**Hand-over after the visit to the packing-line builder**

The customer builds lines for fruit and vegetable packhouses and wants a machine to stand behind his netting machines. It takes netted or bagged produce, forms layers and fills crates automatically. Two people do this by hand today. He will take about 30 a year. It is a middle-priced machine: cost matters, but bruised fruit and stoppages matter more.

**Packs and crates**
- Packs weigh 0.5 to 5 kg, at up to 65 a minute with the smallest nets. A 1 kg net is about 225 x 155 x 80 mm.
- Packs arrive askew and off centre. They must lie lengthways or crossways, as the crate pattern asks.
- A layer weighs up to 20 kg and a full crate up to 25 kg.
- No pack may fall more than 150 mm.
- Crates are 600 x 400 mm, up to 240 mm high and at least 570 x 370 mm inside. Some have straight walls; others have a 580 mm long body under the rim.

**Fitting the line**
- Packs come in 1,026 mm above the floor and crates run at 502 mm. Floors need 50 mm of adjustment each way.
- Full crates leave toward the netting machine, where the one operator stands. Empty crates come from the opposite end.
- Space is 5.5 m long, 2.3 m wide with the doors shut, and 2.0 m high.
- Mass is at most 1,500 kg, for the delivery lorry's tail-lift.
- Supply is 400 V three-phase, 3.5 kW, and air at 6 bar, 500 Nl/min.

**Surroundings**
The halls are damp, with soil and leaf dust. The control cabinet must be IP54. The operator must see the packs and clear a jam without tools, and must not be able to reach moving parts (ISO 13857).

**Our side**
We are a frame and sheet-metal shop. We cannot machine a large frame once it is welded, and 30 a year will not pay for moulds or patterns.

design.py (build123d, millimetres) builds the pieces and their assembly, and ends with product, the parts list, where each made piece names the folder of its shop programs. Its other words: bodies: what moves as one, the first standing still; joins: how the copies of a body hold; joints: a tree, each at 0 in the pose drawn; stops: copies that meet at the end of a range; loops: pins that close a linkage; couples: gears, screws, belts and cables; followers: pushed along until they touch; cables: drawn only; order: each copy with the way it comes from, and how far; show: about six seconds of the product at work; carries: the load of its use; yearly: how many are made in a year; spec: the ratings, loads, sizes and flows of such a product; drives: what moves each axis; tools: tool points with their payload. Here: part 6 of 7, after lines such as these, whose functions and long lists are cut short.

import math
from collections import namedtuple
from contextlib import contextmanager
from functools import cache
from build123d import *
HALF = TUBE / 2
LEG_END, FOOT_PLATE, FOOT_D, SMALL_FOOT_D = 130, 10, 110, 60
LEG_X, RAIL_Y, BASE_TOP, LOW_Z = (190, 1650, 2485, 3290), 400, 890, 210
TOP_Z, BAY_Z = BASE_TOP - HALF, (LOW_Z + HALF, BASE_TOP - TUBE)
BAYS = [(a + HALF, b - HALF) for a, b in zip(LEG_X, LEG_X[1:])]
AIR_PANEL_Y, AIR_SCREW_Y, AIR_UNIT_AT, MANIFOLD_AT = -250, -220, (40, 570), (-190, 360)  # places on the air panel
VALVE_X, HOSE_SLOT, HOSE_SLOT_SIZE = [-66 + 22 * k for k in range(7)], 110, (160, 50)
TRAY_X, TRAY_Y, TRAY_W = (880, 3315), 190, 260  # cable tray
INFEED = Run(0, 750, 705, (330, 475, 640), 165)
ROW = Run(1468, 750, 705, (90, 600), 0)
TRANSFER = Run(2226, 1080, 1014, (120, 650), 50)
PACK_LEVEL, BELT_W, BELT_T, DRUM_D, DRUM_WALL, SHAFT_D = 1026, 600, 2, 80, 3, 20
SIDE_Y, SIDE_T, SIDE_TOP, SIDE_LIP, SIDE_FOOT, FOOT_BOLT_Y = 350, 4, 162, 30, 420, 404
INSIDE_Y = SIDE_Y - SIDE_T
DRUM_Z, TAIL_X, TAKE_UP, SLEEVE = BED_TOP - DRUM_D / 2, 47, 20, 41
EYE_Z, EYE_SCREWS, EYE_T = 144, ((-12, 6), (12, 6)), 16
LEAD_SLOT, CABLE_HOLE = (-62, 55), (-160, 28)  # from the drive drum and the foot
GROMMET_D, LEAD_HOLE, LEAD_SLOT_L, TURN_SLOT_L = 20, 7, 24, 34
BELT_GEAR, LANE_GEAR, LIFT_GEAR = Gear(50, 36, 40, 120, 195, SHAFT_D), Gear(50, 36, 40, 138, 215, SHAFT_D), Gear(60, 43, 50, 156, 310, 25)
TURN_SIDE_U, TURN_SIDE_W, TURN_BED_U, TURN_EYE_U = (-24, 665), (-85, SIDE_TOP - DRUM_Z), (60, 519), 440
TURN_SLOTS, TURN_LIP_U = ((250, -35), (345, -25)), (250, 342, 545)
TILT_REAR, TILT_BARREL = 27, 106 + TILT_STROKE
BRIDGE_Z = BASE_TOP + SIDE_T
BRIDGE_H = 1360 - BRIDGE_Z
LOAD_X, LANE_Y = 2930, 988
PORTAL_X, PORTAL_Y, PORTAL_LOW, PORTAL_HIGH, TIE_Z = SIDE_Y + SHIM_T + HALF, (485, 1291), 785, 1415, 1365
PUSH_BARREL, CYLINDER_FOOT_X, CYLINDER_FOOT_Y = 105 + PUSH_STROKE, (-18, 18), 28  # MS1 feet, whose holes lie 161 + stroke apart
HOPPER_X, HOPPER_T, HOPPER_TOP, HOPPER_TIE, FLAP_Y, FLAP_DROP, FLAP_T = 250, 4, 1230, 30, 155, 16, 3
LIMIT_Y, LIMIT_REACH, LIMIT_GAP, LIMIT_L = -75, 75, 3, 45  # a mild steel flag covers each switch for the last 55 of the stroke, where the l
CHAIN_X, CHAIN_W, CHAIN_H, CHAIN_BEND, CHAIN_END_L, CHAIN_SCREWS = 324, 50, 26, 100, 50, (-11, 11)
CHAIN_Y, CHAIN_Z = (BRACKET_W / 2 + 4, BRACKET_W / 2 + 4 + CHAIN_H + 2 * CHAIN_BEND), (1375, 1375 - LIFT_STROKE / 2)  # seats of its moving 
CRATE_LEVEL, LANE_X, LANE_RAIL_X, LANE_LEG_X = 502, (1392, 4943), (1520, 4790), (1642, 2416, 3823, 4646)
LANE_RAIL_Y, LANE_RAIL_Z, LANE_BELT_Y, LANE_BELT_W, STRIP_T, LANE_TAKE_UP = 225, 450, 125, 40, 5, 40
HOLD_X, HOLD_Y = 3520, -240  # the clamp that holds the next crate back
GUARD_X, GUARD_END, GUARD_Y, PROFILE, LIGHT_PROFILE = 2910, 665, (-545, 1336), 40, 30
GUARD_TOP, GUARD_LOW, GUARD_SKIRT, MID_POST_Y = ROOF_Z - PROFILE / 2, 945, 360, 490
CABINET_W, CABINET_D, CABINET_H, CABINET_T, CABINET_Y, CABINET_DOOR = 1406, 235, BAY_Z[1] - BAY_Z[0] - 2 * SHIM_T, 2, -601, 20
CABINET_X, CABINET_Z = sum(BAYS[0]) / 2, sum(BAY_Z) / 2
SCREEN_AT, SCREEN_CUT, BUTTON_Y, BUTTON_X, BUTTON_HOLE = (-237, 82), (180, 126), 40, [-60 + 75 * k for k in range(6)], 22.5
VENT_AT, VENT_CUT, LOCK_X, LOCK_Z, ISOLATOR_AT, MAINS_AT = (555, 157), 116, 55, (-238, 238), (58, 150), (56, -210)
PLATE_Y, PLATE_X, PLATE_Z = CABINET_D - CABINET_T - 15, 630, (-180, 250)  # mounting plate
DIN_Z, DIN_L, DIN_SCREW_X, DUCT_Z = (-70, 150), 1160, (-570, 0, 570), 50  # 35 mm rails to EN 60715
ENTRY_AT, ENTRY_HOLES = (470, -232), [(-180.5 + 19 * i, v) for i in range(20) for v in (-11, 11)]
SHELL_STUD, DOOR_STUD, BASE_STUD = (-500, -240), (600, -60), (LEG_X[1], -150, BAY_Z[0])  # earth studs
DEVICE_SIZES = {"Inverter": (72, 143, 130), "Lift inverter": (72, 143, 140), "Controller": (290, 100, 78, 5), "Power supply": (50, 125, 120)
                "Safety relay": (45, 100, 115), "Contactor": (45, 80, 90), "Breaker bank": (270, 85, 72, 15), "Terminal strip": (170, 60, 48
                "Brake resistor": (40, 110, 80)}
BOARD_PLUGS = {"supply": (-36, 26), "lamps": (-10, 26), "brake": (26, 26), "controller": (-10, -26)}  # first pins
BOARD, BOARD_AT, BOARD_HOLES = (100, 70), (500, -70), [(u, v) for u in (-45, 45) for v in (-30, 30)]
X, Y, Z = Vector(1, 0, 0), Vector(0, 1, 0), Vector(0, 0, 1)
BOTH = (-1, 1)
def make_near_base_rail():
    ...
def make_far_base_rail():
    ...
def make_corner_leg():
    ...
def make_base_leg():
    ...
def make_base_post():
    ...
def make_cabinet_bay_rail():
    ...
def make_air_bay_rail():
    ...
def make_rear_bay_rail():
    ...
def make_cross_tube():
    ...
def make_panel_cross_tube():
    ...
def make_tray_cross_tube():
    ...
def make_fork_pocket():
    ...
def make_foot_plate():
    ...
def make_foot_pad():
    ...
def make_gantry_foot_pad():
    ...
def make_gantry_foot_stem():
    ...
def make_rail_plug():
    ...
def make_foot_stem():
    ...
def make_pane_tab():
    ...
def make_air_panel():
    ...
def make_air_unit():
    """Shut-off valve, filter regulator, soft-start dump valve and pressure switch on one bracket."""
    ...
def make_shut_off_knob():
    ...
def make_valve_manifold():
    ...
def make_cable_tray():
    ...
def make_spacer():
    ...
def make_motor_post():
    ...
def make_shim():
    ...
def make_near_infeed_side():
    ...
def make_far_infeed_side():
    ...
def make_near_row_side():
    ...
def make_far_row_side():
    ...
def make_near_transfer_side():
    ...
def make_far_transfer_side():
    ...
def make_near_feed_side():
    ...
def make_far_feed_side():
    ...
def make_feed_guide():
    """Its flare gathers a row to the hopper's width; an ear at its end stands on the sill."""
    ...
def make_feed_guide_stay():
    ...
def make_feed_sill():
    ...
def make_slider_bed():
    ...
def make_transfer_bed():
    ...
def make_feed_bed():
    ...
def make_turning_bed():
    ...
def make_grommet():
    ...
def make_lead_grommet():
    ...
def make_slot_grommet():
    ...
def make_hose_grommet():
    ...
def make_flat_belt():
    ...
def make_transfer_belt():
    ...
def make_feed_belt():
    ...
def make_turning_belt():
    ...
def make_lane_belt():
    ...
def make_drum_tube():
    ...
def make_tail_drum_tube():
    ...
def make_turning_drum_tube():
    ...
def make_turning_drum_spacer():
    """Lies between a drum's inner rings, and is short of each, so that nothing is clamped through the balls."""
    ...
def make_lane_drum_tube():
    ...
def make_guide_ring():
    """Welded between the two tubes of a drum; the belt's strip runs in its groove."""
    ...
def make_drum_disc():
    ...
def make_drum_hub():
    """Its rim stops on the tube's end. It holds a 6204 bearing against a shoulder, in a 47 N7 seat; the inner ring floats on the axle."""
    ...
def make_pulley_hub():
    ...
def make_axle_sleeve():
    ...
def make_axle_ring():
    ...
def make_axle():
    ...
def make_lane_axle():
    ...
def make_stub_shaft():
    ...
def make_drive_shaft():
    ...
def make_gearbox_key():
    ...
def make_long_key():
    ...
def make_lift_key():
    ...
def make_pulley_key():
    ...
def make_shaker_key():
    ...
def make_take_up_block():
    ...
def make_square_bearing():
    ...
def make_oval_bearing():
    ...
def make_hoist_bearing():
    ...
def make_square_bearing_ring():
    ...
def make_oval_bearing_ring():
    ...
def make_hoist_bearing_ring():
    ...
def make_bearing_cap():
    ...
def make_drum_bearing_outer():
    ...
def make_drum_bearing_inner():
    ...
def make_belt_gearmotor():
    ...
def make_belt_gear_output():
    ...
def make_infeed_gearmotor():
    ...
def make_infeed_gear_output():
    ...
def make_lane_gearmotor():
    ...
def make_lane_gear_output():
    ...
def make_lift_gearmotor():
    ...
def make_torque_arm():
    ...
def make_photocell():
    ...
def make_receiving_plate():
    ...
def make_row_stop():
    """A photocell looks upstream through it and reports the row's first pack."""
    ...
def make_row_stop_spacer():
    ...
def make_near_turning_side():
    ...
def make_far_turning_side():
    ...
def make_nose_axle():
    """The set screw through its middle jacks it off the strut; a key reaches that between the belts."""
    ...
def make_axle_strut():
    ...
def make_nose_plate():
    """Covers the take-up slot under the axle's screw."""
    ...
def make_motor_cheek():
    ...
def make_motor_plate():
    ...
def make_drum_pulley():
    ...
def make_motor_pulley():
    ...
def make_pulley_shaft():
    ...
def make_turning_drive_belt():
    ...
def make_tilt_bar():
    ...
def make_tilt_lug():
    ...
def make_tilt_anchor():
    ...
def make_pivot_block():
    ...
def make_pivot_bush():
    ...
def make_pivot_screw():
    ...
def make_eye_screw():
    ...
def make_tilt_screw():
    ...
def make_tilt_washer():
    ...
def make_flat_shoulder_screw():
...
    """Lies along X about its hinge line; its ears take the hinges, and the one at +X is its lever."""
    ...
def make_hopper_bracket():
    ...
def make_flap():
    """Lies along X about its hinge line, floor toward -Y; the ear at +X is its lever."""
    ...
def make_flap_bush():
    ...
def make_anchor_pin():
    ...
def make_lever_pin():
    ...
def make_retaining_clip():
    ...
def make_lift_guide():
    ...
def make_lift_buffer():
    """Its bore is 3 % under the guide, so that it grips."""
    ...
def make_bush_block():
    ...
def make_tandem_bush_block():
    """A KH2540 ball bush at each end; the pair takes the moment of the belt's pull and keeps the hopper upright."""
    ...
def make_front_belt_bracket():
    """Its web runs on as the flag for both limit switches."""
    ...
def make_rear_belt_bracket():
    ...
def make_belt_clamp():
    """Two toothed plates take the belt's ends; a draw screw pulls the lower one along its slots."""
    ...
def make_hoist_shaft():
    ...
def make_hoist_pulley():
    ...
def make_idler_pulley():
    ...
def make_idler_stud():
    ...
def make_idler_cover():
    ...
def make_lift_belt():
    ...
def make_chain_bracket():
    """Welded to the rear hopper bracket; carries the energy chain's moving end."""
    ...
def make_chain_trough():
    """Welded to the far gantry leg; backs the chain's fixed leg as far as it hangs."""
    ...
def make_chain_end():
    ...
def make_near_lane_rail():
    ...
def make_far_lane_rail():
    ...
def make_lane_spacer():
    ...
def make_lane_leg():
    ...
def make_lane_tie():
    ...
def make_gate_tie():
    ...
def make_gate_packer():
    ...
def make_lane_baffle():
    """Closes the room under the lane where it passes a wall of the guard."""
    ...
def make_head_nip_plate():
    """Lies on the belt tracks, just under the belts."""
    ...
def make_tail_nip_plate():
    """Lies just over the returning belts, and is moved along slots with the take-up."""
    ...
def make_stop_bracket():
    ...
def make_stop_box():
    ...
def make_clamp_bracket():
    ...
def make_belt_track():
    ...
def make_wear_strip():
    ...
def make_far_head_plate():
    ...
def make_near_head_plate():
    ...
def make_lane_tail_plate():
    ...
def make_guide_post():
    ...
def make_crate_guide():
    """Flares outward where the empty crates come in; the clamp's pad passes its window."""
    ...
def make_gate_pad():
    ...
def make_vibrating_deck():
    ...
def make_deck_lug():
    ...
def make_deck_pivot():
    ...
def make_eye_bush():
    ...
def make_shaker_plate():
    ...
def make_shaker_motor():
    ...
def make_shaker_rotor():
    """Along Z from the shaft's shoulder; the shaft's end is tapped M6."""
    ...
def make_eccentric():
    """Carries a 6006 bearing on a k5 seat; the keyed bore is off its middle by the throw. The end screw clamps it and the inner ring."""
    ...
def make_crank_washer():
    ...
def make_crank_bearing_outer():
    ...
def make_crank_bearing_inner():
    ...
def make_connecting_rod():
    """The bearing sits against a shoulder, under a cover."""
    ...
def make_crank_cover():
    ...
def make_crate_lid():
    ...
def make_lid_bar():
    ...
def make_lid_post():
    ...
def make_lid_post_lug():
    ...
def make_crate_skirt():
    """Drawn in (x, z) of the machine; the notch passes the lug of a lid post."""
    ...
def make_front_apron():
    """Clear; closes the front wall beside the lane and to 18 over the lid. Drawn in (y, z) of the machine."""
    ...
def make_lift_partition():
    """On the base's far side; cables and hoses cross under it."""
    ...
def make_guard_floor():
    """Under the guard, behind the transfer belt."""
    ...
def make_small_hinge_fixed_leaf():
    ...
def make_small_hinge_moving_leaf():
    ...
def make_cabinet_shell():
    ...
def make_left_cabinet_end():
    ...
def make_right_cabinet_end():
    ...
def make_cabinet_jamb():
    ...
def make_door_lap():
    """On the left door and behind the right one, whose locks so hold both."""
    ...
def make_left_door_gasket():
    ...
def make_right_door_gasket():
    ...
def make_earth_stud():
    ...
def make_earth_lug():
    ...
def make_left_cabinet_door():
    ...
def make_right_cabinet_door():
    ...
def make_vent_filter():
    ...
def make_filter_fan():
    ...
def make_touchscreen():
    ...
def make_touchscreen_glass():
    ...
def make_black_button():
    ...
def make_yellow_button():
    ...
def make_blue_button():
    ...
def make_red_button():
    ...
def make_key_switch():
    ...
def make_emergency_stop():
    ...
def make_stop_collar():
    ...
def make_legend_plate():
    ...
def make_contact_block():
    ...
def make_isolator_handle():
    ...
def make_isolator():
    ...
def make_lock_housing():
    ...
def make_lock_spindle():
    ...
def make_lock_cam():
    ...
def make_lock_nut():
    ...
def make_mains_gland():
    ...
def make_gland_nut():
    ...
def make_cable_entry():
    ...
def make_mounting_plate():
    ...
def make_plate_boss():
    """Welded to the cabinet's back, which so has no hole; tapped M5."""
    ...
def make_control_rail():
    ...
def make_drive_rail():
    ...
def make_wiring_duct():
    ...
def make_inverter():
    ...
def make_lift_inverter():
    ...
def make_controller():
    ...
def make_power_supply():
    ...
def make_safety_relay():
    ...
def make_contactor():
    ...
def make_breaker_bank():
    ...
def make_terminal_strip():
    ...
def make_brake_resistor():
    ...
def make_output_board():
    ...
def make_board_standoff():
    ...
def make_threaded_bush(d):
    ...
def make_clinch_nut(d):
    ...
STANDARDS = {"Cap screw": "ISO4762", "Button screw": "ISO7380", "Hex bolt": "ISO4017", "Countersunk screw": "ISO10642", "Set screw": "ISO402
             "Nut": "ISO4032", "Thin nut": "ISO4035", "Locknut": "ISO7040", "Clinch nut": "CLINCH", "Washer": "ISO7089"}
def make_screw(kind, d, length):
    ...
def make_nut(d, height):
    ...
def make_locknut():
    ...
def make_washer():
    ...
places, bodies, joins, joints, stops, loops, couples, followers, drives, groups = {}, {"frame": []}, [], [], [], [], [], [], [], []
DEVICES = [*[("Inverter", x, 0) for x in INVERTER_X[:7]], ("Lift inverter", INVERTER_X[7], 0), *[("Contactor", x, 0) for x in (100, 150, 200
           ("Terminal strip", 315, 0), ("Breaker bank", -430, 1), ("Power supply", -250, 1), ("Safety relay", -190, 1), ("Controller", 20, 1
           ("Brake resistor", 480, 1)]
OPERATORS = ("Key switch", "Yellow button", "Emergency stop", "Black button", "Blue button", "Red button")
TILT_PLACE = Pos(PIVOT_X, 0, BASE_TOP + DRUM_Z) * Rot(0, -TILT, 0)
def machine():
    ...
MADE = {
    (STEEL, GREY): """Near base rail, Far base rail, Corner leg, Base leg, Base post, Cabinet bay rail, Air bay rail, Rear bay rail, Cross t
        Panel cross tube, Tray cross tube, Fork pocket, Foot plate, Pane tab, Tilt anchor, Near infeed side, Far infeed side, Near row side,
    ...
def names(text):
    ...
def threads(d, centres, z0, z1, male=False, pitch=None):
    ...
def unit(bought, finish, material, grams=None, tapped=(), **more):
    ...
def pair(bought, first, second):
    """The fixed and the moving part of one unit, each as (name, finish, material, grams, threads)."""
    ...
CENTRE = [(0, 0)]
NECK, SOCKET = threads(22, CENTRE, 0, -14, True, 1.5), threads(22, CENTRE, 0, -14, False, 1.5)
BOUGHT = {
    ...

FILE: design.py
    **pair("hinge safety switch 24 V with lever and lead, two channels, opens at 4 degrees", ("Door switch", "#c0281e plastic", "PBT-GF30", 70), ("Switch lever", "aluminium", "aluminium", 30)),
    "Tunnel switch": unit("coded magnetic safety sensor 24 V, two channels, 8 mm range, with lead", "#c0281e plastic", "PBT-GF30", 40),
    "Tunnel magnet": unit("coded actuator for a magnetic safety sensor", "#c0281e plastic", "PBT-GF30", 25),
    "Door catch": unit("double magnetic door catch, 40 N each", "black plastic", "PA6", 40),
    "Strike plate": unit("self-adhesive strike plate for a magnetic catch", "zinc steel", "steel"),
    "Door handle": unit("bow handle, 120 centres", "grey plastic", "PA6-GF30"),
    "Corner cube": unit("three-way corner connector for 40 profile", "aluminium", "aluminium"),
    "Strip mesh": unit("welded wire mesh panel 30 x 30 x 3 with flat edging, 134 x 1194", "light grey paint", "steel"),
    "Door mesh": unit("welded wire mesh panel 30 x 30 x 3 with flat edging, 466 x 530", "light grey paint", "steel", 1900),
    **pair("friction hinge 48 x 52, 6 N m", ("Friction hinge fixed leaf", "aluminium", "zinc"), ("Friction hinge moving leaf", "aluminium", "zinc")),
    **pair("hinge for 40 and 30 profiles, 48 x 57", ("Hinge fixed leaf", "aluminium", "zinc"), ("Hinge moving leaf", "aluminium", "zinc")),
    **pair("cabinet hinge 44 x 34", ("Small hinge fixed leaf", "zinc steel", "zinc"), ("Small hinge moving leaf", "zinc steel", "zinc")),
    **pair("quarter-turn cabinet lock with friction seal", ("Lock housing", "black plastic", "PA6-GF30", 20, NECK), ("Lock spindle", "chrome", "zinc", 20, threads(4, CENTRE, -25, -14))),
    "Left door gasket": unit("self-adhesive hollow EPDM gasket 12 x 20.5, three sides", "black rubber", "rubber", 180),
    "Right door gasket": unit("self-adhesive hollow EPDM gasket 12 x 20.5, four sides", "black rubber", "rubber", 230),
    "Earth stud": unit("weld-on earth stud M6 with a 25 flange, coppered", "copper", "steel", None, threads(6, CENTRE, 3, 14, True)),
    "Earth lug": unit("ring terminal M6 for an earth lead", "nickel", "copper"),
    "Lock cam": unit("cam for a quarter-turn lock", "zinc steel", "steel"),
    "Lock nut": unit("lock nut M22 x 1.5", "zinc steel", "steel", None, threads(22, CENTRE, 0, -5, False, 1.5)),
    "Mains gland": unit("cable gland M25 x 1.5", "grey plastic", "PA6", None, threads(25, CENTRE, 0, -10, True, 1.5)),
    "Gland nut": unit("gland nut M25 x 1.5", "grey plastic", "PA6", None, threads(25, CENTRE, 0, -5, False, 1.5)),
    "Cable entry": unit("cable entry plate with its own gasket and 40 membrane grommets", "grey plastic", "PA6", 180),
    "Vent filter": unit("outlet filter 140 x 140", "#cbcac7 plastic", "ABS", 120),
    "Filter fan": unit("filter fan 24 V 7 W, 140 x 140", "#cbcac7 plastic", "ABS", 520),
    **pair("touchscreen panel 6 inch, 24 V 8 W", ("Touchscreen", "#d8dde2 plastic", "ABS", 600), ("Touchscreen glass", "#8f9cb8 plastic", "glass", 30)),
    **{name: unit(f"22 mm {name.lower()} operator", f"{colour} plastic", "PA6", 30, NECK) for name, colour in zip(OPERATORS, ("black", "yellow", "red", "black", "#4aa8d8", "red"))},
    "Stop collar": unit("emergency stop collar, 60 mm", "yellow plastic", "PVC"),
    "Stop box": unit("enclosure for a 22 mm operator, IP65, with two opening contacts 24 V 2 A and lead", "yellow plastic", "PC", 120, threads(22, CENTRE, 45, 31, False, 1.5)),
    "Legend plate": unit("legend plate holder for a 22 mm operator, 30 x 51", "aluminium", "aluminium"),
    "Contact block": unit("contact block 24 V 2 A, two contacts, with fixing ring", "dark grey plastic", "PA6", 30, SOCKET),
    "Isolator handle": unit("isolator handle, lockable", "black plastic", "PA6", 60, NECK),
    "Isolator": unit("three-pole main switch 400 V 25 A", "dark grey plastic", "PA6", 180, SOCKET),
    "Control rail": unit("DIN rail 35 x 7.5, 1160 long", "zinc steel", "steel"),
    "Drive rail": unit("DIN rail 35 x 7.5, 990 long", "zinc steel", "steel"),
    "Wiring duct": unit("slotted wiring duct 40 x 60", "grey plastic", "PVC"),
    "Inverter": unit("frequency inverter 400 V 0.37 kW 1.5 A with drive bus and safe torque off", "dark grey plastic", "ABS", 900),
    "Lift inverter": unit("positioning inverter 400 V 0.75 kW 2.3 A with drive bus, encoder input, brake chopper and safe torque off", "dark grey plastic", "ABS", 1200),
    "Brake resistor": unit("brake resistor 400 ohm 100 W in a cage, with thermal switch", "aluminium", "aluminium", 450),
    "Contactor": unit("contactor 400 V 12 A with auxiliary contacts, coil 24 V", "grey plastic", "PA6", 450),
    "Breaker bank": unit("four three-pole circuit breakers and a 1.3 A motor breaker, 400 V, on a busbar", "white plastic", "PA6", 1800),
    "Power supply": unit("short-circuit-proof power supply 400 V to 24 V 5 A", "aluminium", "aluminium", 700),
    "Safety relay": unit("two-channel safety relay 24 V", "yellow plastic", "PA6", 300),
    "Controller": unit("PLC 24 V with 40 inputs, 24 outputs and drive bus", "dark grey plastic", "ABS", 950),
    "Terminal strip": unit("three-tier terminal strip, 40 ways, with fuse and earth terminals", "grey plastic", "PA6", 320),
    "Board standoff": {"bought": "STANDOFF M3x10"},
    "Crate": unit("produce crate 600 x 400 x 220", "#2a7048 plastic", "PP", 1700, prop=True),
    "Pack": unit("net of produce, 1 kg", "#e2683a plastic", "produce", 1000, prop=True),
}


PLANNED = {"Foot plate": {"threads": threads(16, CENTRE, 0, -FOOT_PLATE)}}


def piece(name):
    """A piece's entry in the parts list; screws, nuts and washers are named by their kind and size."""
    if name in BOUGHT:
        return BOUGHT[name]
    for (material, finish), listed in MADE.items():
        if name in names(listed):
            return {"folder": name.lower().replace(" ", "_").replace("-", "_"), "material": material, "finish": finish} | PLANNED.get(name, {})
    kind, _, size = name.rpartition(" ")
    return {"bought": f"{STANDARDS[kind]} {size}", "finish": "zinc steel"}


def copies(name, shape):
    return [place * shape for place in places[name]]


machine()

# ---------------------------------------------------------------- cables and hoses
# 400 V, 3 phases, 16 A: gland - isolator - breakers - two safety contactors in series - inverters. 5G2.5 to the breakers, 4G1.5 to each motor.
#   Inverters 1 to 7 (1.5 A): infeed, near turning, far turning, row, transfer and feed belts (0.8 A each), crate belts (1.1 A).
#   Lift inverter (2.3 A) with its brake resistor: lift motor (2 A), whose cable has two more cores for the brake; the encoder has its own cable.
#   Second safety contactor - motor breaker - third contactor: shaker motor (1.3 A).
#   Earth: the mains' fifth core - earth terminals on the rails - each motor's fourth core, and a lead each to the shell, both doors and the base.
# 24 V, 5 A, from the power supply: controller, touchscreen, safety relay, filter fan, output board, sensors and valves.
#   Drive bus: controller - lift inverter - inverters 7 to 1, with run, speed and state. Safe torque off runs from the safety relay along the same row.
#   Output board: lift brake (0.8 A, through a contact of the second safety contactor), three lamps and buzzer.
#   Controller outputs: seven valves, dump valve, the third contactor's coil, the board's inputs.
#   Controller inputs, by the terminal strips, two lift limits, fourteen reed switches, pressure switch, key switch, four buttons,
#   and the ready contact of the packer upstream.
#   Safety relay: three emergency stops, four door switches and the tunnel switch; it drops both safety contactors and the dump valve, and the brake falls in.
#   Pilot check valves then hold the turning unit, the flaps and the sweep gate where they stand.
# Air, 6 bar: supply - air unit - manifold - two hoses to each of seven cylinders, 8 mm to the pusher; about 350 Nl/min at 65 packs a minute.
# The hopper's six hoses and three leads run in an energy chain.

POWER, SIGNAL, AIR = (8, "black rubber"), (4.5, "dark grey rubber"), (6, "black plastic")
LOOM = (4.5, "#2a3f8f plastic")
MAINS, SUPPLY_HOSE, WIDE_AIR, EARTH = (12, "black rubber"), (12, "black plastic"), (8, "black plastic"), (4.5, "#a8c030 plastic")
ENERGY_CHAIN = (CHAIN_H, "black plastic")  # its links
TRAY_Z, CROSS_Z, INNER_Y, LEAD_Y = BAY_Z[0] + 7, BAY_Z[0] + 50, INSIDE_Y - 22, SIDE_Y + 22
IN_CABINET, TERMINAL_Y = Vector(CABINET_X, CABINET_Y, CABINET_Z), PLATE_Y - 28
cables, free_holes, free_valves, risen = [], list(ENTRY_HOLES), list(VALVE_X), {-1: 0, 1: 0}


def to(**target):
    return target


def walk(start, *moves):
    """Corners from a start; each move names the coordinates that change."""
    corners = [Vector(start)]
    for move in moves:
        corners.append(Vector(*[move.get(axis, value) for axis, value in zip("xyz", corners[-1])]))
    return [corner for k, corner in enumerate(corners) if not k or (corner - corners[k - 1]).length > 0.1]


def placed(place, corners):
    return [(place * Pos(corner)).position for corner in corners]


def spot(name, number, point):
    return placed(places[name][number - 1], [Vector(point)])[0]


def lay(kind, *runs):
    """Each run is a body and the corners that are clipped to it; from one run to the next the cable hangs free."""
    (d, finish), through = kind, []
    for body, corners in runs:
        legs = [b - a for a, b in zip(corners, corners[1:])]
        marks = [(corners[0], legs[0])]
        for corner, before, after in zip(corners[1:], legs, legs[1:]):
            reach = min(4 * d, 0.48 * before.length, 0.48 * after.length)
            marks += [(corner - before.normalized() * reach, before), (corner + after.normalized() * reach, after)]
        marks.append((corners[-1], legs[-1]))
        through += [[body, [round(v, 1) for v in point], [round(v, 3) for v in way.normalized()]] for point, way in marks]
    cables.append({"d": d, "finish": finish, "through": through})


def along_tray(corners, lane, x, z, layer=0):
    """Comes over the tray's edge, lies down in its lane, and rises again at x."""
    start, way = corners[-1].X, math.copysign(70, x - corners[-1].X)
    dip = [to(x=start + way, z=TRAY_Z + layer), to(x=x - way)] if abs(x - start) > 200 else []
    return corners[:-1] + walk(corners[-1], to(z=CROSS_Z + layer), to(y=TRAY_Y + lane), *dip, to(x=x, z=z))


def home(kind, corners, end=None, moving=()):
    """From a motor or sensor through the tray and the entry plate to the terminal strip, or to the device numbered end."""
    k, (u, v) = len(ENTRY_HOLES) - len(free_holes), free_holes.pop(0)
    hole = IN_CABINET + Vector(ENTRY_AT[0] + u, CABINET_D, ENTRY_AT[1] + v)
    name, x, row = DEVICES[11 if end is None else end]
    x += (4.2 * k - 82) * (end is None)
    terminal = IN_CABINET + Vector(x, TERMINAL_Y - (9 * (k % 5) + 5) * (end is not None), DIN_Z[row] - DEVICE_SIZES[name][1] / 2)
    corners = along_tray(corners, min(8.5 * k, 5.5 * k + 27) - 114, hole.X, hole.Z)
    inside = [to(x=terminal.X)] if abs(terminal.X - hole.X) > 60 else [to(x=terminal.X, z=hole.Z + 60)]
    lay(kind, *moving, ("frame", corners[:-1] + walk(corners[-1], to(y=terminal.Y), *inside, to(z=terminal.Z))))


def piped(routes, hose=AIR):
    """Two hoses to the next valve and the reed switches' lead; each route is (fixed corners, moving runs)."""
    x = free_valves.pop(0)
    for k, (corners, moving) in enumerate(routes[:2]):
        outlet = spot("Valve manifold", 1, (x, -25 - 20 * k, 55))
        corners = along_tray(corners, 1.5 * x + 18 * k, outlet.X, CROSS_Z + 40, 9)
        slot = MANIFOLD_AT[1] + HOSE_SLOT - 8 + 18 * k
        lay(hose, *moving, ("frame", corners[:-1] + walk(corners[-1], to(z=slot), to(y=outlet.Y), to(z=outlet.Z))))
    home(SIGNAL, routes[2][0], moving=routes[2][1])


def riser(side):
    """The next free way down the upstream or downstream portal."""
    k = risen[side]
    risen[side] += 1
    return [to(y=PORTAL_Y[0] + 40 + 9 * (k // 3)), to(x=LOAD_X + side * (PORTAL_X + HALF + 8 + 9 * (k % 3))), to(z=CROSS_Z), to(x=LOAD_X + side * (290 - 9 * k))]


def terminal_box(gear, aside=0):
    return gear.half + 117, gear.worm + gear.motor_d / 2 + 16, aside


def motor_cables():
    box = terminal_box(BELT_GEAR)
    for name, number, run, side, inverter in (("Infeed gearmotor", 1, INFEED, 1, 0), ("Belt gearmotor", 1, ROW, 1, 3), ("Belt gearmotor", 2, TRANSFER, -1, 4)):
        drum, inboard = run.x + run.drive, [to(y=side * RAIL_Y, z=PACK_LEVEL)] * (run is TRANSFER)
        home(POWER, walk(spot(name, number, box), to(x=drum - 285), *inboard, to(z=BASE_TOP + CABLE_HOLE[1]), to(x=drum + CABLE_HOLE[0]), to(y=side * (INNER_Y - 40)),
                         to(z=CROSS_Z + 60)), inverter)
    for number in (3, 4):
        tail = placed(places["Belt gearmotor"][number - 1], walk(box, to(x=box[0] + 60)))
        home(POWER, walk((1520, tail[0].Y, 600), to(z=CROSS_Z + 60)), number - 2, [("tilt", tail)])
    start = spot("Belt gearmotor", 5, box)
    home(POWER, walk(start, to(z=start.Z + 50), *riser(-1)), 5)
    start = spot("Lane gearmotor", 1, terminal_box(LANE_GEAR))
    home(POWER, walk(start, to(z=start.Z - 60), to(x=1720), to(y=560)), 6)
    for kind, aside in ((POWER, -15), (SIGNAL, 15)):
        home(kind, walk(spot("Lift gearmotor", 1, terminal_box(LIFT_GEAR, aside)), *riser(1)), 7)
    home(POWER, walk(spot("Shaker motor", 1, (111, 94, 0)), to(y=560, z=CROSS_Z)), 10)


def sensor_cables():
    eyes = [spot("Photocell", k + 1, (0, -34, EYE_T / 2)) for k in range(6)]
    slot_z, lamp = BASE_TOP + LEAD_SLOT[1], spot("Lamp stem", 1, (0, 0, 120))
    for start, run, side, first in ((eyes[0], INFEED, -1, []), (eyes[1], TRANSFER, -1, []),
                                    (lamp, INFEED, 1, [to(z=BRIDGE_Z + BRIDGE_H - 30), to(y=LEAD_Y)]), (spot("Tunnel switch", 1, (0, 13, 6)), ROW, 1, [])):
        home(SIGNAL, walk(start, *first, to(y=side * LEAD_Y, z=slot_z + 30), to(x=run.x + run.drive + LEAD_SLOT[0]), to(z=slot_z), to(y=side * INNER_Y), to(z=CROSS_Z + 60)))
    u, w = TURN_SLOTS[1]
    tail = placed(TILT_PLACE, walk((TURN_EYE_U, -SIDE_Y - EYE_T / 2, EYE_Z - DRUM_Z - 34), to(y=-LEAD_Y, z=w - TURN_SLOT_L / 2), to(x=u), to(y=-INNER_Y), to(z=-300)))
    home(SIGNAL, walk((1120, -INNER_Y, 480), to(z=CROSS_Z + 60)), moving=[("tilt", tail)])
    start = spot("Photocell", 7, (0, -34, EYE_T / 2))
    home(SIGNAL, walk(start, to(z=start.Z - 7), *riser(1)))
    start = spot("Photocell", 8, (0, -34, EYE_T / 2))
    home(SIGNAL, walk(start, to(z=start.Z + 30), to(x=start.X + 50), *riser(1)))
    home(EARTH, walk(spot("Earth lug", 1, (18, 0, 2.5)), to(y=BASE_STUD[1] + 60), to(z=CROSS_Z + 40), to(x=BASE_STUD[0] - 60)))
    for start in eyes[3:]:
        home(SIGNAL, walk(start, to(z=CRATE_LEVEL), to(x=min(start.X, LEG_X[-1] - 110)), to(y=LANE_Y - LANE_RAIL_Y - 40), to(z=CROSS_Z + 40), to(y=600)))
    beside = LANE_Y - LANE_RAIL_Y - 40
    for number, along in ((1, []), (2, [to(z=CRATE_LEVEL - 12), to(y=beside + 27), to(x=LEG_X[-1] - 120), to(y=beside)])):
        home(SIGNAL, walk(spot("Stop box", number, (0, -34, 22)), to(z=LANE_RAIL_Z - 50), to(y=beside), *along, to(z=CROSS_Z + 40), to(y=600)))
    for number in (1, 2):
        start = spot("Limit switch", number, (0, 0, LIMIT_L))
        home(SIGNAL, walk(start, to(x=start.X + 20), *riser(-1)))
    for number in range(1, 5):
        start = spot("Door switch", number, (0, 0, 0))
        side, inward = int(math.copysign(1, start.X - GUARD_X)), math.copysign(58, MID_POST_Y - start.Y)
        home(SIGNAL, walk(start, to(y=start.Y + inward), to(x=GUARD_X + side * (GUARD_END - 35)), to(z=GUARD_TOP - 35), *riser(side)))
    slot_x, slot_z = sum(BAYS[1]) / 2 + MANIFOLD_AT[0], MANIFOLD_AT[1] + HOSE_SLOT
    for start, first, x in ((spot("Valve manifold", 1, (-85, -12, 30)), [to(y=AIR_PANEL_Y - 45)], -85),
                            (spot("Air unit", 1, (115, -42, 85)), [to(z=AIR_UNIT_AT[1] + 125), to(x=slot_x + 45)], 45)):
        home(SIGNAL, walk(start, *first, to(z=slot_z), to(x=slot_x + x), to(y=AIR_PANEL_Y + 80)))
    home(SIGNAL, walk((120, -150, 905), to(z=790), to(y=-270), to(z=BASE_TOP + 8), to(x=260), to(z=CROSS_Z + 60)))


def hopper_lines():
    """From each cylinder over the hopper into the energy chain, then under the rear portal's low tube to its near leg."""
    here, middle = Pos(LOAD_X, LANE_Y, 0), (CHAIN_Y[0] + CHAIN_H / 2, CHAIN_Y[1] - CHAIN_H / 2)
    moving_z, fixed_z = (z - CHAIN_END_L / 2 for z in CHAIN_Z)
    lay(ENERGY_CHAIN, ("lift", placed(here, walk((CHAIN_X, middle[0], moving_z), to(z=moving_z - 10)))),
        ("frame", placed(here, walk((CHAIN_X, middle[1], fixed_z - 10), to(z=fixed_z)))))
    for c, (name, kind, number) in enumerate((("near flap", "Flap", 1), ("far flap", "Flap", 2), ("sweep gate", "Sweep", 1))):
        routes, x = [], CHAIN_X + 7 * (c - 1)
        for k, (out, along) in enumerate(((30, 28), (30, 152), (17, 90))):
            step_k, barrel = 7 * k, places[f"{kind} cylinder"][number - 1]
            tail = placed(barrel, walk((out, 0, along), to(x=45 + step_k), to(z=60 if kind == "Flap" else 95 - step_k)))
            start = tail[-1] - here.position
            over = {"near flap": walk(start + Z * 25, to(z=END_TOP + 6), to(x=-HOPPER_X - 50 - step_k), to(y=step_k - 7), to(x=HOPPER_X + 45)),
                    "far flap": walk(start + Z * 25), "sweep gate": walk(start + Z * 25)}[name]
            over = over[:-1] + walk(over[-1], to(z=END_TOP + 56 + step_k), to(x=x), to(y=middle[0] + 6 * k - 3), to(z=moving_z - 10))
            fixed = placed(here, walk((x, middle[1] - 6 * k + 3, fixed_z - 10), to(z=fixed_z + 80 + step_k), to(y=middle[1] - 24 - step_k), to(x=PORTAL_X + HALF + 8 + 7 * c),
                                      to(z=PORTAL_LOW - HALF - 5 - step_k), to(y=middle[1] - 70), to(x=PORTAL_X + 12 * (c - 1))))
            routes.append((fixed[:-1] + walk(fixed[-1], *riser(1)), [(name + " cylinder", tail), ("lift", placed(here, over))]))
        piped(routes)


def air_hoses():
    inlet, outlet = (spot("Air unit", 1, (s * 160, -42, 0)) for s in BOTH)
    lay(SUPPLY_HOSE, ("frame", walk(inlet, to(x=BAYS[1][0] + 13), to(z=SUPPLY_HOSE[0]))))
    feed = spot("Valve manifold", 1, (VALVE_X[-1] + 10, -42, 0))
    lay(SUPPLY_HOSE, ("frame", walk(outlet, to(x=outlet.X + 60), to(z=feed.Z), to(x=feed.X))))
    tails = [placed(places["Tilt cylinder"][0], walk((x, 0, z), to(x=75))) for x, z in ((47, TILT_REAR + 16), (47, TILT_REAR + TILT_BARREL - 16), (29, 120))]
    piped([(walk((1330 + 12 * k, 30, 450), to(z=CROSS_Z + 60)), [("tilt cylinder", tail)]) for k, tail in enumerate(tails)])
    ports = [spot("Pusher cylinder", 1, (x, 0, z)) for x, z in ((42, 16), (42, PUSH_BARREL - 16), (24, PUSH_BARREL - 90))]
    piped([(walk(port, to(x=LOAD_X + 100 + 9 * k), to(y=PORTAL_Y[0] + 100), to(z=TIE_Z), *riser(1)), []) for k, port in enumerate(ports)], WIDE_AIR)
    hopper_lines()
    for number in (1, 2):
        ports = [spot("Gate cylinder", number, (x, -47, z)) for x, z in ((-10, -80), (0, -60), (10, -70))]
        piped([(walk(port, *[to(x=HOLD_X - 110 - 9 * k), to(z=400)] * (number - 1), to(y=620 + 9 * k), to(x=min(port.X + 60, LEG_X[-1] - 150 - 9 * k))), []) for k, port in enumerate(ports)])


def cabinet_wires():
    def run(start, *moves):
        return placed(Pos(IN_CABINET), walk(start, *moves))

    def terminal(number, facing):
        name, x, row = DEVICES[number]
        return Vector(40 * math.floor(x / 40 + 0.5), TERMINAL_Y, DIN_Z[row] + facing * DEVICE_SIZES[name][1] / 2)

    breakers, supply, relay, controller, terminals, resistor = range(12, 18)
    mains = [(breakers, 8), (8, 9), *[(9, k) for k in range(8)], (9, breakers), (breakers, 10), (breakers, supply), (7, resistor)]
    drive_bus = [(controller, 7), (relay, 7), *[(k + 1, k) for k in range(7)]]
    links = [*mains, *drive_bus, (supply, relay), (supply, controller), (supply, terminals), (relay, 8), (relay, 9), (relay, terminals), (controller, terminals),
             (controller, 10), (terminals, 11)]
    for k, link in enumerate(links):
        start, end = (terminal(number, 1 - 2 * DEVICES[number][2]) for number in link)
        lay(LOOM, ("frame", run(start, to(z=DUCT_Z - 6 + 3 * (k % 5)), to(x=end.X), to(z=end.Z))))
    for (u, v), number in zip(BOARD_PLUGS.values(), (supply, terminals, 9, controller)):
        end = terminal(number, 1 - 2 * DEVICES[number][2])
        lay(LOOM, ("frame", run((BOARD_AT[0] + u + 2, PLATE_Y - 11.6, BOARD_AT[1] + v), to(y=TERMINAL_Y - 12), to(x=480 + 40 * (u > 0)), to(z=DUCT_Z), to(x=end.X), to(z=end.Z))))
    under = CABINET_H / 2 - CABINET_T
    for k, (x, y, z, number) in enumerate([*[(x, BUTTON_Y, under - 48, terminals) for x in BUTTON_X], (*SCREEN_AT, under - 40, controller)]):
        end = terminal(number, 1) - X * 12 * k
        lay(SIGNAL, ("frame", run((x, y, z), to(z=end.Z + 35), to(y=100 + 6 * k), to(x=end.X), to(y=end.Y), to(z=end.Z))))
    (switch_x, switch_z), hinge_x, top = ISOLATOR_AT, CABINET_W / 2 - 55, terminal(breakers, 1)
    for k, onward in enumerate(([to(y=MAINS_AT[0]), to(z=MAINS_AT[1]), to(x=-CABINET_W / 2 - 30)],
                                [to(y=MAINS_AT[0] + 30), to(z=MAINS_AT[1]), to(x=-hinge_x), to(z=top.Z + 50), to(x=top.X), to(y=top.Y), to(z=top.Z)])):
        door = run((switch_x - 14 + 28 * k, 14, switch_z - 32), to(z=40 + 20 * k), to(x=hinge_x - 40))
        lay(MAINS, ("right cabinet door", door), ("frame", run((hinge_x, 30 + 14 * k, -110), to(z=-150), *onward)))
    earth = terminal(11, -1)
    lay(EARTH, ("frame", run((SHELL_STUD[0] + 18, CABINET_D - CABINET_T - 6, SHELL_STUD[1]), to(x=SHELL_STUD[0] + 60), to(y=earth.Y), to(x=earth.X - 80), to(z=earth.Z))))
    for s, name in zip(BOTH, ("left cabinet door", "right cabinet door")):
        door = run((s * DOOR_STUD[0], 8 - CABINET_DOOR, DOOR_STUD[1] - 18), to(z=DOOR_STUD[1] - 60), to(y=14))
        lay(EARTH, (name, door), ("frame", run((s * (hinge_x - 25), 110, -200), to(z=-275), to(x=earth.X - 70 + 5 * s), to(y=earth.Y), to(z=earth.Z))))
    top = terminal(supply, 1)
    lay(SIGNAL, ("left cabinet door", run((-VENT_AT[0], 30, VENT_AT[1] - 56), to(z=0), to(x=40 - hinge_x))),
        ("frame", run((-hinge_x - 15, 40, 150), to(z=top.Z + 40), to(y=110), to(x=top.X), to(y=top.Y), to(z=top.Z))))


motor_cables()
sensor_cables()
air_hoses()
cabinet_wires()

if __name__ == "__main__":
    assembly = Compound(children=[
        *copies("Near base rail", make_near_base_rail()),  # Near base rail
        *copies("Weld bush M8", make_threaded_bush(8)),  # Weld bush M8
        *copies("Corner leg", make_corner_leg()),  # Corner leg
        *copies("Base post", make_base_post()),  # Base post
        *copies("Base leg", make_base_leg()),  # Base leg
        *copies("Cabinet bay rail", make_cabinet_bay_rail()),  # Cabinet bay rail
        *copies("Air bay rail", make_air_bay_rail()),  # Air bay rail
        *copies("Rear bay rail", make_rear_bay_rail()),  # Rear bay rail
        *copies("Cross tube", make_cross_tube()),  # Cross tube
        *copies("Panel cross tube", make_panel_cross_tube()),  # Panel cross tube
        *copies("Weld bush M6", make_threaded_bush(6)),  # Weld bush M6
        *copies("Tray cross tube", make_tray_cross_tube()),  # Tray cross tube
        *copies("Far base rail", make_far_base_rail()),  # Far base rail
        *copies("Earth stud", make_earth_stud()),  # Earth stud
        *copies("Earth lug", make_earth_lug()),  # Earth lug
        *copies("Nut M6", make_nut(6, 5.2)),  # Nut M6
        *copies("Tilt anchor", make_tilt_anchor()),  # Tilt anchor
        *copies("Fork pocket", make_fork_pocket()),  # Fork pocket
        *copies("Pane tab", make_pane_tab()),  # Pane tab
        *copies("Foot plate", make_foot_plate()),  # Foot plate
        *copies("Foot pad", make_foot_pad()),  # Foot pad
        *copies("Foot stem", make_foot_stem()),  # Foot stem
        *copies("Thin nut M16", make_nut(16, 8)),  # Thin nut M16
        *copies("Rail plug", make_rail_plug()),  # Rail plug
        *copies("Cable tray", make_cable_tray()),  # Cable tray
        *copies("Button screw M6x12", make_screw("Button screw", 6, 12)),  # Button screw M6x12
        *copies("Air panel", make_air_panel()),  # Air panel
        *copies("Weld bush M5", make_threaded_bush(5)),  # Weld bush M5
        *copies("Hose grommet", make_hose_grommet()),  # Hose grommet
        *copies("Shim", make_shim()),  # Shim
        *copies("Air unit", make_air_unit()),  # Air unit
        *copies("Shut-off knob", make_shut_off_knob()),  # Shut-off knob
        *copies("Button screw M5x10", make_screw("Button screw", 5, 10)),  # Button screw M5x10
        *copies("Valve manifold", make_valve_manifold()),  # Valve manifold
        *copies("Cap screw M5x20", make_screw("Cap screw", 5, 20)),  # Cap screw M5x20
        *copies("Pivot block", make_pivot_block()),  # Pivot block
        *copies("Pivot bush", make_pivot_bush()),  # Pivot bush
        *copies("Cap screw M8x30", make_screw("Cap screw", 8, 30)),  # Cap screw M8x30
        *copies("Cabinet shell", make_cabinet_shell()),  # Cabinet shell
        *copies("Left cabinet end", make_left_cabinet_end()),  # Left cabinet end
        *copies("Weld bush M4", make_threaded_bush(4)),  # Weld bush M4
        *copies("Cabinet jamb", make_cabinet_jamb()),  # Cabinet jamb
        *copies("Right cabinet end", make_right_cabinet_end()),  # Right cabinet end
        *copies("Plate boss", make_plate_boss()),  # Plate boss
        *copies("Mounting plate", make_mounting_plate()),  # Mounting plate
        *copies("Clinch nut M5", make_clinch_nut(5)),  # Clinch nut M5
        *copies("Board standoff", make_board_standoff()),  # Board standoff
        *copies("Drive rail", make_drive_rail()),  # Drive rail
        *copies("Control rail", make_control_rail()),  # Control rail
        *copies("Wiring duct", make_wiring_duct()),  # Wiring duct
        *copies("Output board", make_output_board()),  # Output board

        *copies("Cap screw M3x6", make_screw("Cap screw", 3, 6)),  # Cap screw M3x6
        *copies("Inverter", make_inverter()),  # Inverter
        *copies("Lift inverter", make_lift_inverter()),  # Lift inverter
        *copies("Contactor", make_contactor()),  # Contactor
        *copies("Terminal strip", make_terminal_strip()),  # Terminal strip
        *copies("Breaker bank", make_breaker_bank()),  # Breaker bank
        *copies("Power supply", make_power_supply()),  # Power supply
        *copies("Safety relay", make_safety_relay()),  # Safety relay
        *copies("Controller", make_controller()),  # Controller
        *copies("Brake resistor", make_brake_resistor()),  # Brake resistor
        *copies("Cable entry", make_cable_entry()),  # Cable entry
        *copies("Nut M5", make_nut(5, 4.7)),  # Nut M5
        *copies("Touchscreen", make_touchscreen()),  # Touchscreen
        *copies("Touchscreen glass", make_touchscreen_glass()),  # Touchscreen glass
        *copies("Legend plate", make_legend_plate()),  # Legend plate
        *copies("Key switch", make_key_switch()),  # Key switch
        *copies("Contact block", make_contact_block()),  # Contact block
        *copies("Yellow button", make_yellow_button()),  # Yellow button
        *copies("Stop collar", make_stop_collar()),  # Stop collar
        *copies("Emergency stop", make_emergency_stop()),  # Emergency stop
        *copies("Black button", make_black_button()),  # Black button
        *copies("Blue button", make_blue_button()),  # Blue button
        *copies("Red button", make_red_button()),  # Red button
        *copies("Mains gland", make_mains_gland()),  # Mains gland
        *copies("Gland nut", make_gland_nut()),  # Gland nut
        *copies("Cap screw M8x16", make_screw("Cap screw", 8, 16)),  # Cap screw M8x16
        *copies("Left cabinet door", make_left_cabinet_door()),  # Left cabinet door
        *copies("Door lap", make_door_lap()),  # Door lap
        *copies("Left door gasket", make_left_door_gasket()),  # Left door gasket
        *copies("Filter fan", make_filter_fan()),  # Filter fan
        *copies("Small hinge fixed leaf", make_small_hinge_fixed_leaf()),  # Small hinge fixed leaf
        *copies("Small hinge moving leaf", make_small_hinge_moving_leaf()),  # Small hinge moving leaf
        *copies("Countersunk screw M4x8", make_screw("Countersunk screw", 4, 8)),  # Countersunk screw M4x8
        *copies("Right cabinet door", make_right_cabinet_door()),  # Right cabinet door
        *copies("Right door gasket", make_right_door_gasket()),  # Right door gasket
        *copies("Vent filter", make_vent_filter()),  # Vent filter
        *copies("Isolator handle", make_isolator_handle()),  # Isolator handle
        *copies("Isolator", make_isolator()),  # Isolator
        *copies("Lock housing", make_lock_housing()),  # Lock housing
        *copies("Lock spindle", make_lock_spindle()),  # Lock spindle
        *copies("Lock nut", make_lock_nut()),  # Lock nut
        *copies("Lock cam", make_lock_cam()),  # Lock cam
        *copies("Button screw M4x8", make_screw("Button screw", 4, 8)),  # Button screw M4x8
        *copies("Near infeed side", make_near_infeed_side()),  # Near infeed side
        *copies("Take-up block", make_take_up_block()),  # Take-up block
        *copies("Axle", make_axle()),  # Axle
        *copies("Guide ring", make_guide_ring()),  # Guide ring
        *copies("Tail drum tube", make_tail_drum_tube()),  # Tail drum tube
        *copies("Drum hub", make_drum_hub()),  # Drum hub
        *copies("Drum bearing outer", make_drum_bearing_outer()),  # Drum bearing outer
        *copies("Drum bearing inner", make_drum_bearing_inner()),  # Drum bearing inner
        *copies("Axle sleeve", make_axle_sleeve()),  # Axle sleeve
        *copies("Drum tube", make_drum_tube()),  # Drum tube
        *copies("Drum disc", make_drum_disc()),  # Drum disc
        *copies("Stub shaft", make_stub_shaft()),  # Stub shaft
        *copies("Drive shaft", make_drive_shaft()),  # Drive shaft
        *copies("Slider bed", make_slider_bed()),  # Slider bed
        *copies("Clinch nut M6", make_clinch_nut(6)),  # Clinch nut M6
        *copies("Flat belt", make_flat_belt()),  # Flat belt
        *copies("Far infeed side", make_far_infeed_side()),  # Far infeed side
        *copies("Square bearing", make_square_bearing()),  # Square bearing
        *copies("Square bearing ring", make_square_bearing_ring()),  # Square bearing ring
        *copies("Cap screw M10x25", make_screw("Cap screw", 10, 25)),  # Cap screw M10x25
        *copies("Nut M10", make_nut(10, 8.4)),  # Nut M10
        *copies("Set screw M6x6", make_screw("Set screw", 6, 6)),  # Set screw M6x6
        *copies("Bearing cap", make_bearing_cap()),  # Bearing cap
        *copies("Hex bolt M8x50", make_screw("Hex bolt", 8, 50)),  # Hex bolt M8x50
        *copies("Washer M10", make_washer()),  # Washer M10
        *copies("Button screw M10x25", make_screw("Button screw", 10, 25)),  # Button screw M10x25
        *copies("Grommet", make_grommet()),  # Grommet
        *copies("Slot grommet", make_slot_grommet()),  # Slot grommet
        *copies("Photocell", make_photocell()),  # Photocell
        *copies("Cap screw M4x20", make_screw("Cap screw", 4, 20)),  # Cap screw M4x20
        *copies("Hex bolt M8x16", make_screw("Hex bolt", 8, 16)),  # Hex bolt M8x16
        *copies("Bridge", make_bridge()),  # Bridge
        *copies("Bridge cheek", make_bridge_cheek()),  # Bridge cheek
        *copies("Bridge visor", make_bridge_visor()),  # Bridge visor
        *copies("Near guide arm", make_near_guide_arm()),  # Near guide arm
        *copies("Far guide arm", make_far_guide_arm()),  # Far guide arm
        *copies("Arm plug", make_arm_plug()),  # Arm plug
        *copies("Counter plate", make_counter_plate()),  # Counter plate
        *copies("Nut carrier", make_nut_carrier()),  # Nut carrier
        *copies("Lead screw", make_lead_screw()),  # Lead screw
        *copies("Right hand nut", make_right_hand_nut()),  # Right hand nut
        *copies("Left hand nut", make_left_hand_nut()),  # Left hand nut
        *copies("Set screw M6x10", make_screw("Set screw", 6, 10)),  # Set screw M6x10
        *copies("Screw bearing", make_screw_bearing()),  # Screw bearing
        *copies("Button screw M5x12", make_screw("Button screw", 5, 12)),  # Button screw M5x12
        *copies("Turn counter", make_turn_counter()),  # Turn counter
        *copies("Handwheel", make_handwheel()),  # Handwheel
        *copies("Screw steady", make_screw_steady()),  # Screw steady
        *copies("Cap screw M4x12", make_screw("Cap screw", 4, 12)),  # Cap screw M4x12
        *copies("Guide", make_guide()),  # Guide
        *copies("Guide pivot lug", make_guide_pivot_lug()),  # Guide pivot lug
        *copies("Guide slot lug", make_guide_slot_lug()),  # Guide slot lug
        *copies("Flat shoulder screw", make_flat_shoulder_screw()),  # Flat shoulder screw
        *copies("Lead grommet", make_lead_grommet()),  # Lead grommet
        *copies("Lamp stem", make_lamp_stem()),  # Lamp stem
        *copies("Green lamp", make_green_lamp()),  # Green lamp
        *copies("Red lamp", make_red_lamp()),  # Red lamp
        *copies("White lamp", make_white_lamp()),  # White lamp
        *copies("Buzzer", make_buzzer()),  # Buzzer
        *copies("Near row side", make_near_row_side()),  # Near row side
        *copies("Far row side", make_far_row_side()),  # Far row side
        *copies("Near transfer side", make_near_transfer_side()),  # Near transfer side
        *copies("Transfer bed", make_transfer_bed()),  # Transfer bed
        *copies("Transfer belt", make_transfer_belt()),  # Transfer belt
        *copies("Far transfer side", make_far_transfer_side()),  # Far transfer side
        *copies("Oval bearing", make_oval_bearing()),  # Oval bearing
        *copies("Oval bearing ring", make_oval_bearing_ring()),  # Oval bearing ring
        *copies("Gearbox key", make_gearbox_key()),  # Gearbox key
        *copies("Motor post", make_motor_post()),  # Motor post
        *copies("Infeed gearmotor", make_infeed_gearmotor()),  # Infeed gearmotor
        *copies("Infeed gear output", make_infeed_gear_output()),  # Infeed gear output
        *copies("Torque arm", make_torque_arm()),  # Torque arm
        *copies("Cap screw M8x70", make_screw("Cap screw", 8, 70)),  # Cap screw M8x70
        *copies("Belt gearmotor", make_belt_gearmotor()),  # Belt gearmotor
        *copies("Belt gear output", make_belt_gear_output()),  # Belt gear output
        *copies("Tilt cylinder", make_tilt_cylinder()),  # Tilt cylinder
        *copies("Tilt cylinder rod", make_tilt_cylinder_rod()),  # Tilt cylinder rod
        *copies("Tilt washer", make_tilt_washer()),  # Tilt washer
        *copies("Tilt screw", make_tilt_screw()),  # Tilt screw
        *copies("Near turning side", make_near_turning_side()),  # Near turning side
        *copies("Turning bed", make_turning_bed()),  # Turning bed
        *copies("Axle strut", make_axle_strut()),  # Axle strut
        *copies("Axle ring", make_axle_ring()),  # Axle ring
        *copies("Turning drum tube", make_turning_drum_tube()),  # Turning drum tube
        *copies("Pulley hub", make_pulley_hub()),  # Pulley hub
        *copies("Turning drum spacer", make_turning_drum_spacer()),  # Turning drum spacer
        *copies("Drum pulley", make_drum_pulley()),  # Drum pulley
        *copies("Cap screw M5x40", make_screw("Cap screw", 5, 40)),  # Cap screw M5x40
        *copies("Nose axle", make_nose_axle()),  # Nose axle
        *copies("Set screw M6x30", make_screw("Set screw", 6, 30)),  # Set screw M6x30
        *copies("Turning belt", make_turning_belt()),  # Turning belt
        *copies("Tilt bar", make_tilt_bar()),  # Tilt bar
        *copies("Tilt lug", make_tilt_lug()),  # Tilt lug
        *copies("Far turning side", make_far_turning_side()),  # Far turning side
        *copies("Nose plate", make_nose_plate()),  # Nose plate
        *copies("Motor cheek", make_motor_cheek()),  # Motor cheek
        *copies("Motor plate", make_motor_plate()),  # Motor plate
        *copies("Pulley shaft", make_pulley_shaft()),  # Pulley shaft
        *copies("Long key", make_long_key()),  # Long key
        *copies("Motor pulley", make_motor_pulley()),  # Motor pulley
        *copies("Turning drive belt", make_turning_drive_belt()),  # Turning drive belt
        *copies("Pivot screw", make_pivot_screw()),  # Pivot screw
        *copies("Guard floor", make_guard_floor()),  # Guard floor
        *copies("Lift partition", make_lift_partition()),  # Lift partition
        *copies("Front apron", make_front_apron()),  # Front apron
        *copies("Near lane rail", make_near_lane_rail()),  # Near lane rail
        *copies("Lane tie", make_lane_tie()),  # Lane tie
        *copies("Gate tie", make_gate_tie()),  # Gate tie
        *copies("Clamp bracket", make_clamp_bracket()),  # Clamp bracket
        *copies("Far lane rail", make_far_lane_rail()),  # Far lane rail
        *copies("Lane baffle", make_lane_baffle()),  # Lane baffle
        *copies("Stop bracket", make_stop_bracket()),  # Stop bracket
        *copies("Lane leg", make_lane_leg()),  # Lane leg
        *copies("Shaker plate", make_shaker_plate()),  # Shaker plate
        *copies("Deck pivot", make_deck_pivot()),  # Deck pivot
        *copies("Belt track", make_belt_track()),  # Belt track
        *copies("Lid post lug", make_lid_post_lug()),  # Lid post lug
        *copies("Guide post", make_guide_post()),  # Guide post
        *copies("Head nip plate", make_head_nip_plate()),  # Head nip plate
        *copies("Shaker motor", make_shaker_motor()),  # Shaker motor
        *copies("Shaker rotor", make_shaker_rotor()),  # Shaker rotor
        *copies("Shaker key", make_shaker_key()),  # Shaker key
        *copies("Eccentric", make_eccentric()),  # Eccentric
        *copies("Connecting rod", make_connecting_rod()),  # Connecting rod
        *copies("Crank bearing outer", make_crank_bearing_outer()),  # Crank bearing outer
        *copies("Crank bearing inner", make_crank_bearing_inner()),  # Crank bearing inner
        *copies("Crank cover", make_crank_cover()),  # Crank cover
        *copies("Eye bush", make_eye_bush()),  # Eye bush
        *copies("Crank washer", make_crank_washer()),  # Crank washer
        *copies("Cap screw M6x20", make_screw("Cap screw", 6, 20)),  # Cap screw M6x20
        *copies("Vibrating deck", make_vibrating_deck()),  # Vibrating deck
        *copies("Deck lug", make_deck_lug()),  # Deck lug
        *copies("Eye screw", make_eye_screw()),  # Eye screw
        *copies("Locknut M10", make_locknut()),  # Locknut M10
        *copies("Gate packer", make_gate_packer()),  # Gate packer
        *copies("Gate cylinder", make_gate_cylinder()),  # Gate cylinder
        *copies("Gate cylinder slide", make_gate_cylinder_slide()),  # Gate cylinder slide
        *copies("Cap screw M6x65", make_screw("Cap screw", 6, 65)),  # Cap screw M6x65
        *copies("Gate pad", make_gate_pad()),  # Gate pad
        *copies("Cap screw M6x16", make_screw("Cap screw", 6, 16)),  # Cap screw M6x16
        *copies("Wear strip", make_wear_strip()),  # Wear strip
        *copies("Countersunk screw M5x12", make_screw("Countersunk screw", 5, 12)),  # Countersunk screw M5x12
        *copies("Lane drum tube", make_lane_drum_tube()),  # Lane drum tube
        *copies("Near head plate", make_near_head_plate()),  # Near head plate
        *copies("Far head plate", make_far_head_plate()),  # Far head plate
        *copies("Lane axle", make_lane_axle()),  # Lane axle
        *copies("Lane tail plate", make_lane_tail_plate()),  # Lane tail plate
        *copies("Hex bolt M8x70", make_screw("Hex bolt", 8, 70)),  # Hex bolt M8x70
        *copies("Tail nip plate", make_tail_nip_plate()),  # Tail nip plate
        *copies("Lane belt", make_lane_belt()),  # Lane belt
        *copies("Lane gearmotor", make_lane_gearmotor()),  # Lane gearmotor
        *copies("Lane gear output", make_lane_gear_output()),  # Lane gear output
        *copies("Crate guide", make_crate_guide()),  # Crate guide
        *copies("Crate skirt", make_crate_skirt()),  # Crate skirt
        *copies("Stop box", make_stop_box()),  # Stop box
        *copies("Lid post", make_lid_post()),  # Lid post
        *copies("Button screw M8x20", make_screw("Button screw", 8, 20)),  # Button screw M8x20
        *copies("Crate lid", make_crate_lid()),  # Crate lid
        *copies("Button screw M6x45", make_screw("Button screw", 6, 45)),  # Button screw M6x45
        *copies("Lid bar", make_lid_bar()),  # Lid bar
        *copies("Front gantry leg", make_front_gantry_leg()),  # Front gantry leg
        *copies("Low portal tube", make_low_portal_tube()),  # Low portal tube
        *copies("High portal tube", make_high_portal_tube()),  # High portal tube
        *copies("Idler sleeve", make_idler_sleeve()),  # Idler sleeve
        *copies("Far gantry leg", make_far_gantry_leg()),  # Far gantry leg
        *copies("Hoist plate", make_hoist_plate()),  # Hoist plate
        *copies("Limit tab", make_limit_tab()),  # Limit tab
        *copies("Gantry tie", make_gantry_tie()),  # Gantry tie
        *copies("Cylinder tie", make_cylinder_tie()),  # Cylinder tie
        *copies("Rear gantry leg", make_rear_gantry_leg()),  # Rear gantry leg
        *copies("Chain trough", make_chain_trough()),  # Chain trough
        *copies("Roof beam", make_roof_beam()),  # Roof beam
        *copies("Track tube", make_track_tube()),  # Track tube
        *copies("Track tie", make_track_tie()),  # Track tie
        *copies("Gantry foot pad", make_gantry_foot_pad()),  # Gantry foot pad
        *copies("Gantry foot stem", make_gantry_foot_stem()),  # Gantry foot stem
        *copies("Spacer", make_spacer()),  # Spacer
        *copies("Cap screw M8x50", make_screw("Cap screw", 8, 50)),  # Cap screw M8x50
        *copies("Lane spacer", make_lane_spacer()),  # Lane spacer
        *copies("Near feed side", make_near_feed_side()),  # Near feed side
        *copies("Feed bed", make_feed_bed()),  # Feed bed
        *copies("Feed belt", make_feed_belt()),  # Feed belt
        *copies("Far feed side", make_far_feed_side()),  # Far feed side
        *copies("Feed sill", make_feed_sill()),  # Feed sill
        *copies("Feed guide", make_feed_guide()),  # Feed guide
        *copies("Feed guide stay", make_feed_guide_stay()),  # Feed guide stay
        *copies("Receiving plate", make_receiving_plate()),  # Receiving plate
        *copies("Row stop spacer", make_row_stop_spacer()),  # Row stop spacer
        *copies("Row stop", make_row_stop()),  # Row stop
        *copies("Limit switch", make_limit_switch()),  # Limit switch
        *copies("Thin nut M12x1", make_nut(12, 6)),  # Thin nut M12x1
        *copies("Front hopper end", make_front_hopper_end()),  # Front hopper end
        *copies("Stainless bush M8", make_threaded_bush(8)),  # Stainless bush M8
        *copies("Hopper wall", make_hopper_wall()),  # Hopper wall
        *copies("Hopper tie", make_hopper_tie()),  # Hopper tie
        *copies("Rear hopper end", make_rear_hopper_end()),  # Rear hopper end
        *copies("Hopper bracket", make_hopper_bracket()),  # Hopper bracket
        *copies("Stainless bush M6", make_threaded_bush(6)),  # Stainless bush M6
        *copies("Anchor pin", make_anchor_pin()),  # Anchor pin
        *copies("Chain bracket", make_chain_bracket()),  # Chain bracket
        *copies("Sweep gate", make_sweep_gate()),  # Sweep gate
        *copies("Lever pin", make_lever_pin()),  # Lever pin
        *copies("Flap bush", make_flap_bush()),  # Flap bush
        *copies("Sweep cylinder", make_sweep_cylinder()),  # Sweep cylinder
        *copies("Sweep cylinder rod", make_sweep_cylinder_rod()),  # Sweep cylinder rod
        *copies("Retaining clip", make_retaining_clip()),  # Retaining clip
        *copies("Flap", make_flap()),  # Flap
        *copies("Flap cylinder", make_flap_cylinder()),  # Flap cylinder
        *copies("Flap cylinder rod", make_flap_cylinder_rod()),  # Flap cylinder rod
        *copies("Chain end", make_chain_end()),  # Chain end
        *copies("Lift guide", make_lift_guide()),  # Lift guide
        *copies("Tandem bush block", make_tandem_bush_block()),  # Tandem bush block
        *copies("Bush block", make_bush_block()),  # Bush block
        *copies("Shock absorber", make_shock_absorber()),  # Shock absorber
        *copies("Shock absorber plunger", make_shock_absorber_plunger()),  # Shock absorber plunger
        *copies("Lift buffer", make_lift_buffer()),  # Lift buffer
        *copies("Front belt bracket", make_front_belt_bracket()),  # Front belt bracket
        *copies("Rear belt bracket", make_rear_belt_bracket()),  # Rear belt bracket
        *copies("Hoist bearing", make_hoist_bearing()),  # Hoist bearing
        *copies("Hoist bearing ring", make_hoist_bearing_ring()),  # Hoist bearing ring
        *copies("Hoist shaft", make_hoist_shaft()),  # Hoist shaft
        *copies("Pulley key", make_pulley_key()),  # Pulley key
        *copies("Hoist pulley", make_hoist_pulley()),  # Hoist pulley
        *copies("Idler stud", make_idler_stud()),  # Idler stud
        *copies("Idler pulley", make_idler_pulley()),  # Idler pulley
        *copies("Nut M12", make_nut(12, 10.8)),  # Nut M12
        *copies("Lift belt", make_lift_belt()),  # Lift belt
        *copies("Belt clamp", make_belt_clamp()),  # Belt clamp
        *copies("Idler cover", make_idler_cover()),  # Idler cover
        *copies("Lift key", make_lift_key()),  # Lift key
        *copies("Lift gearmotor", make_lift_gearmotor()),  # Lift gearmotor
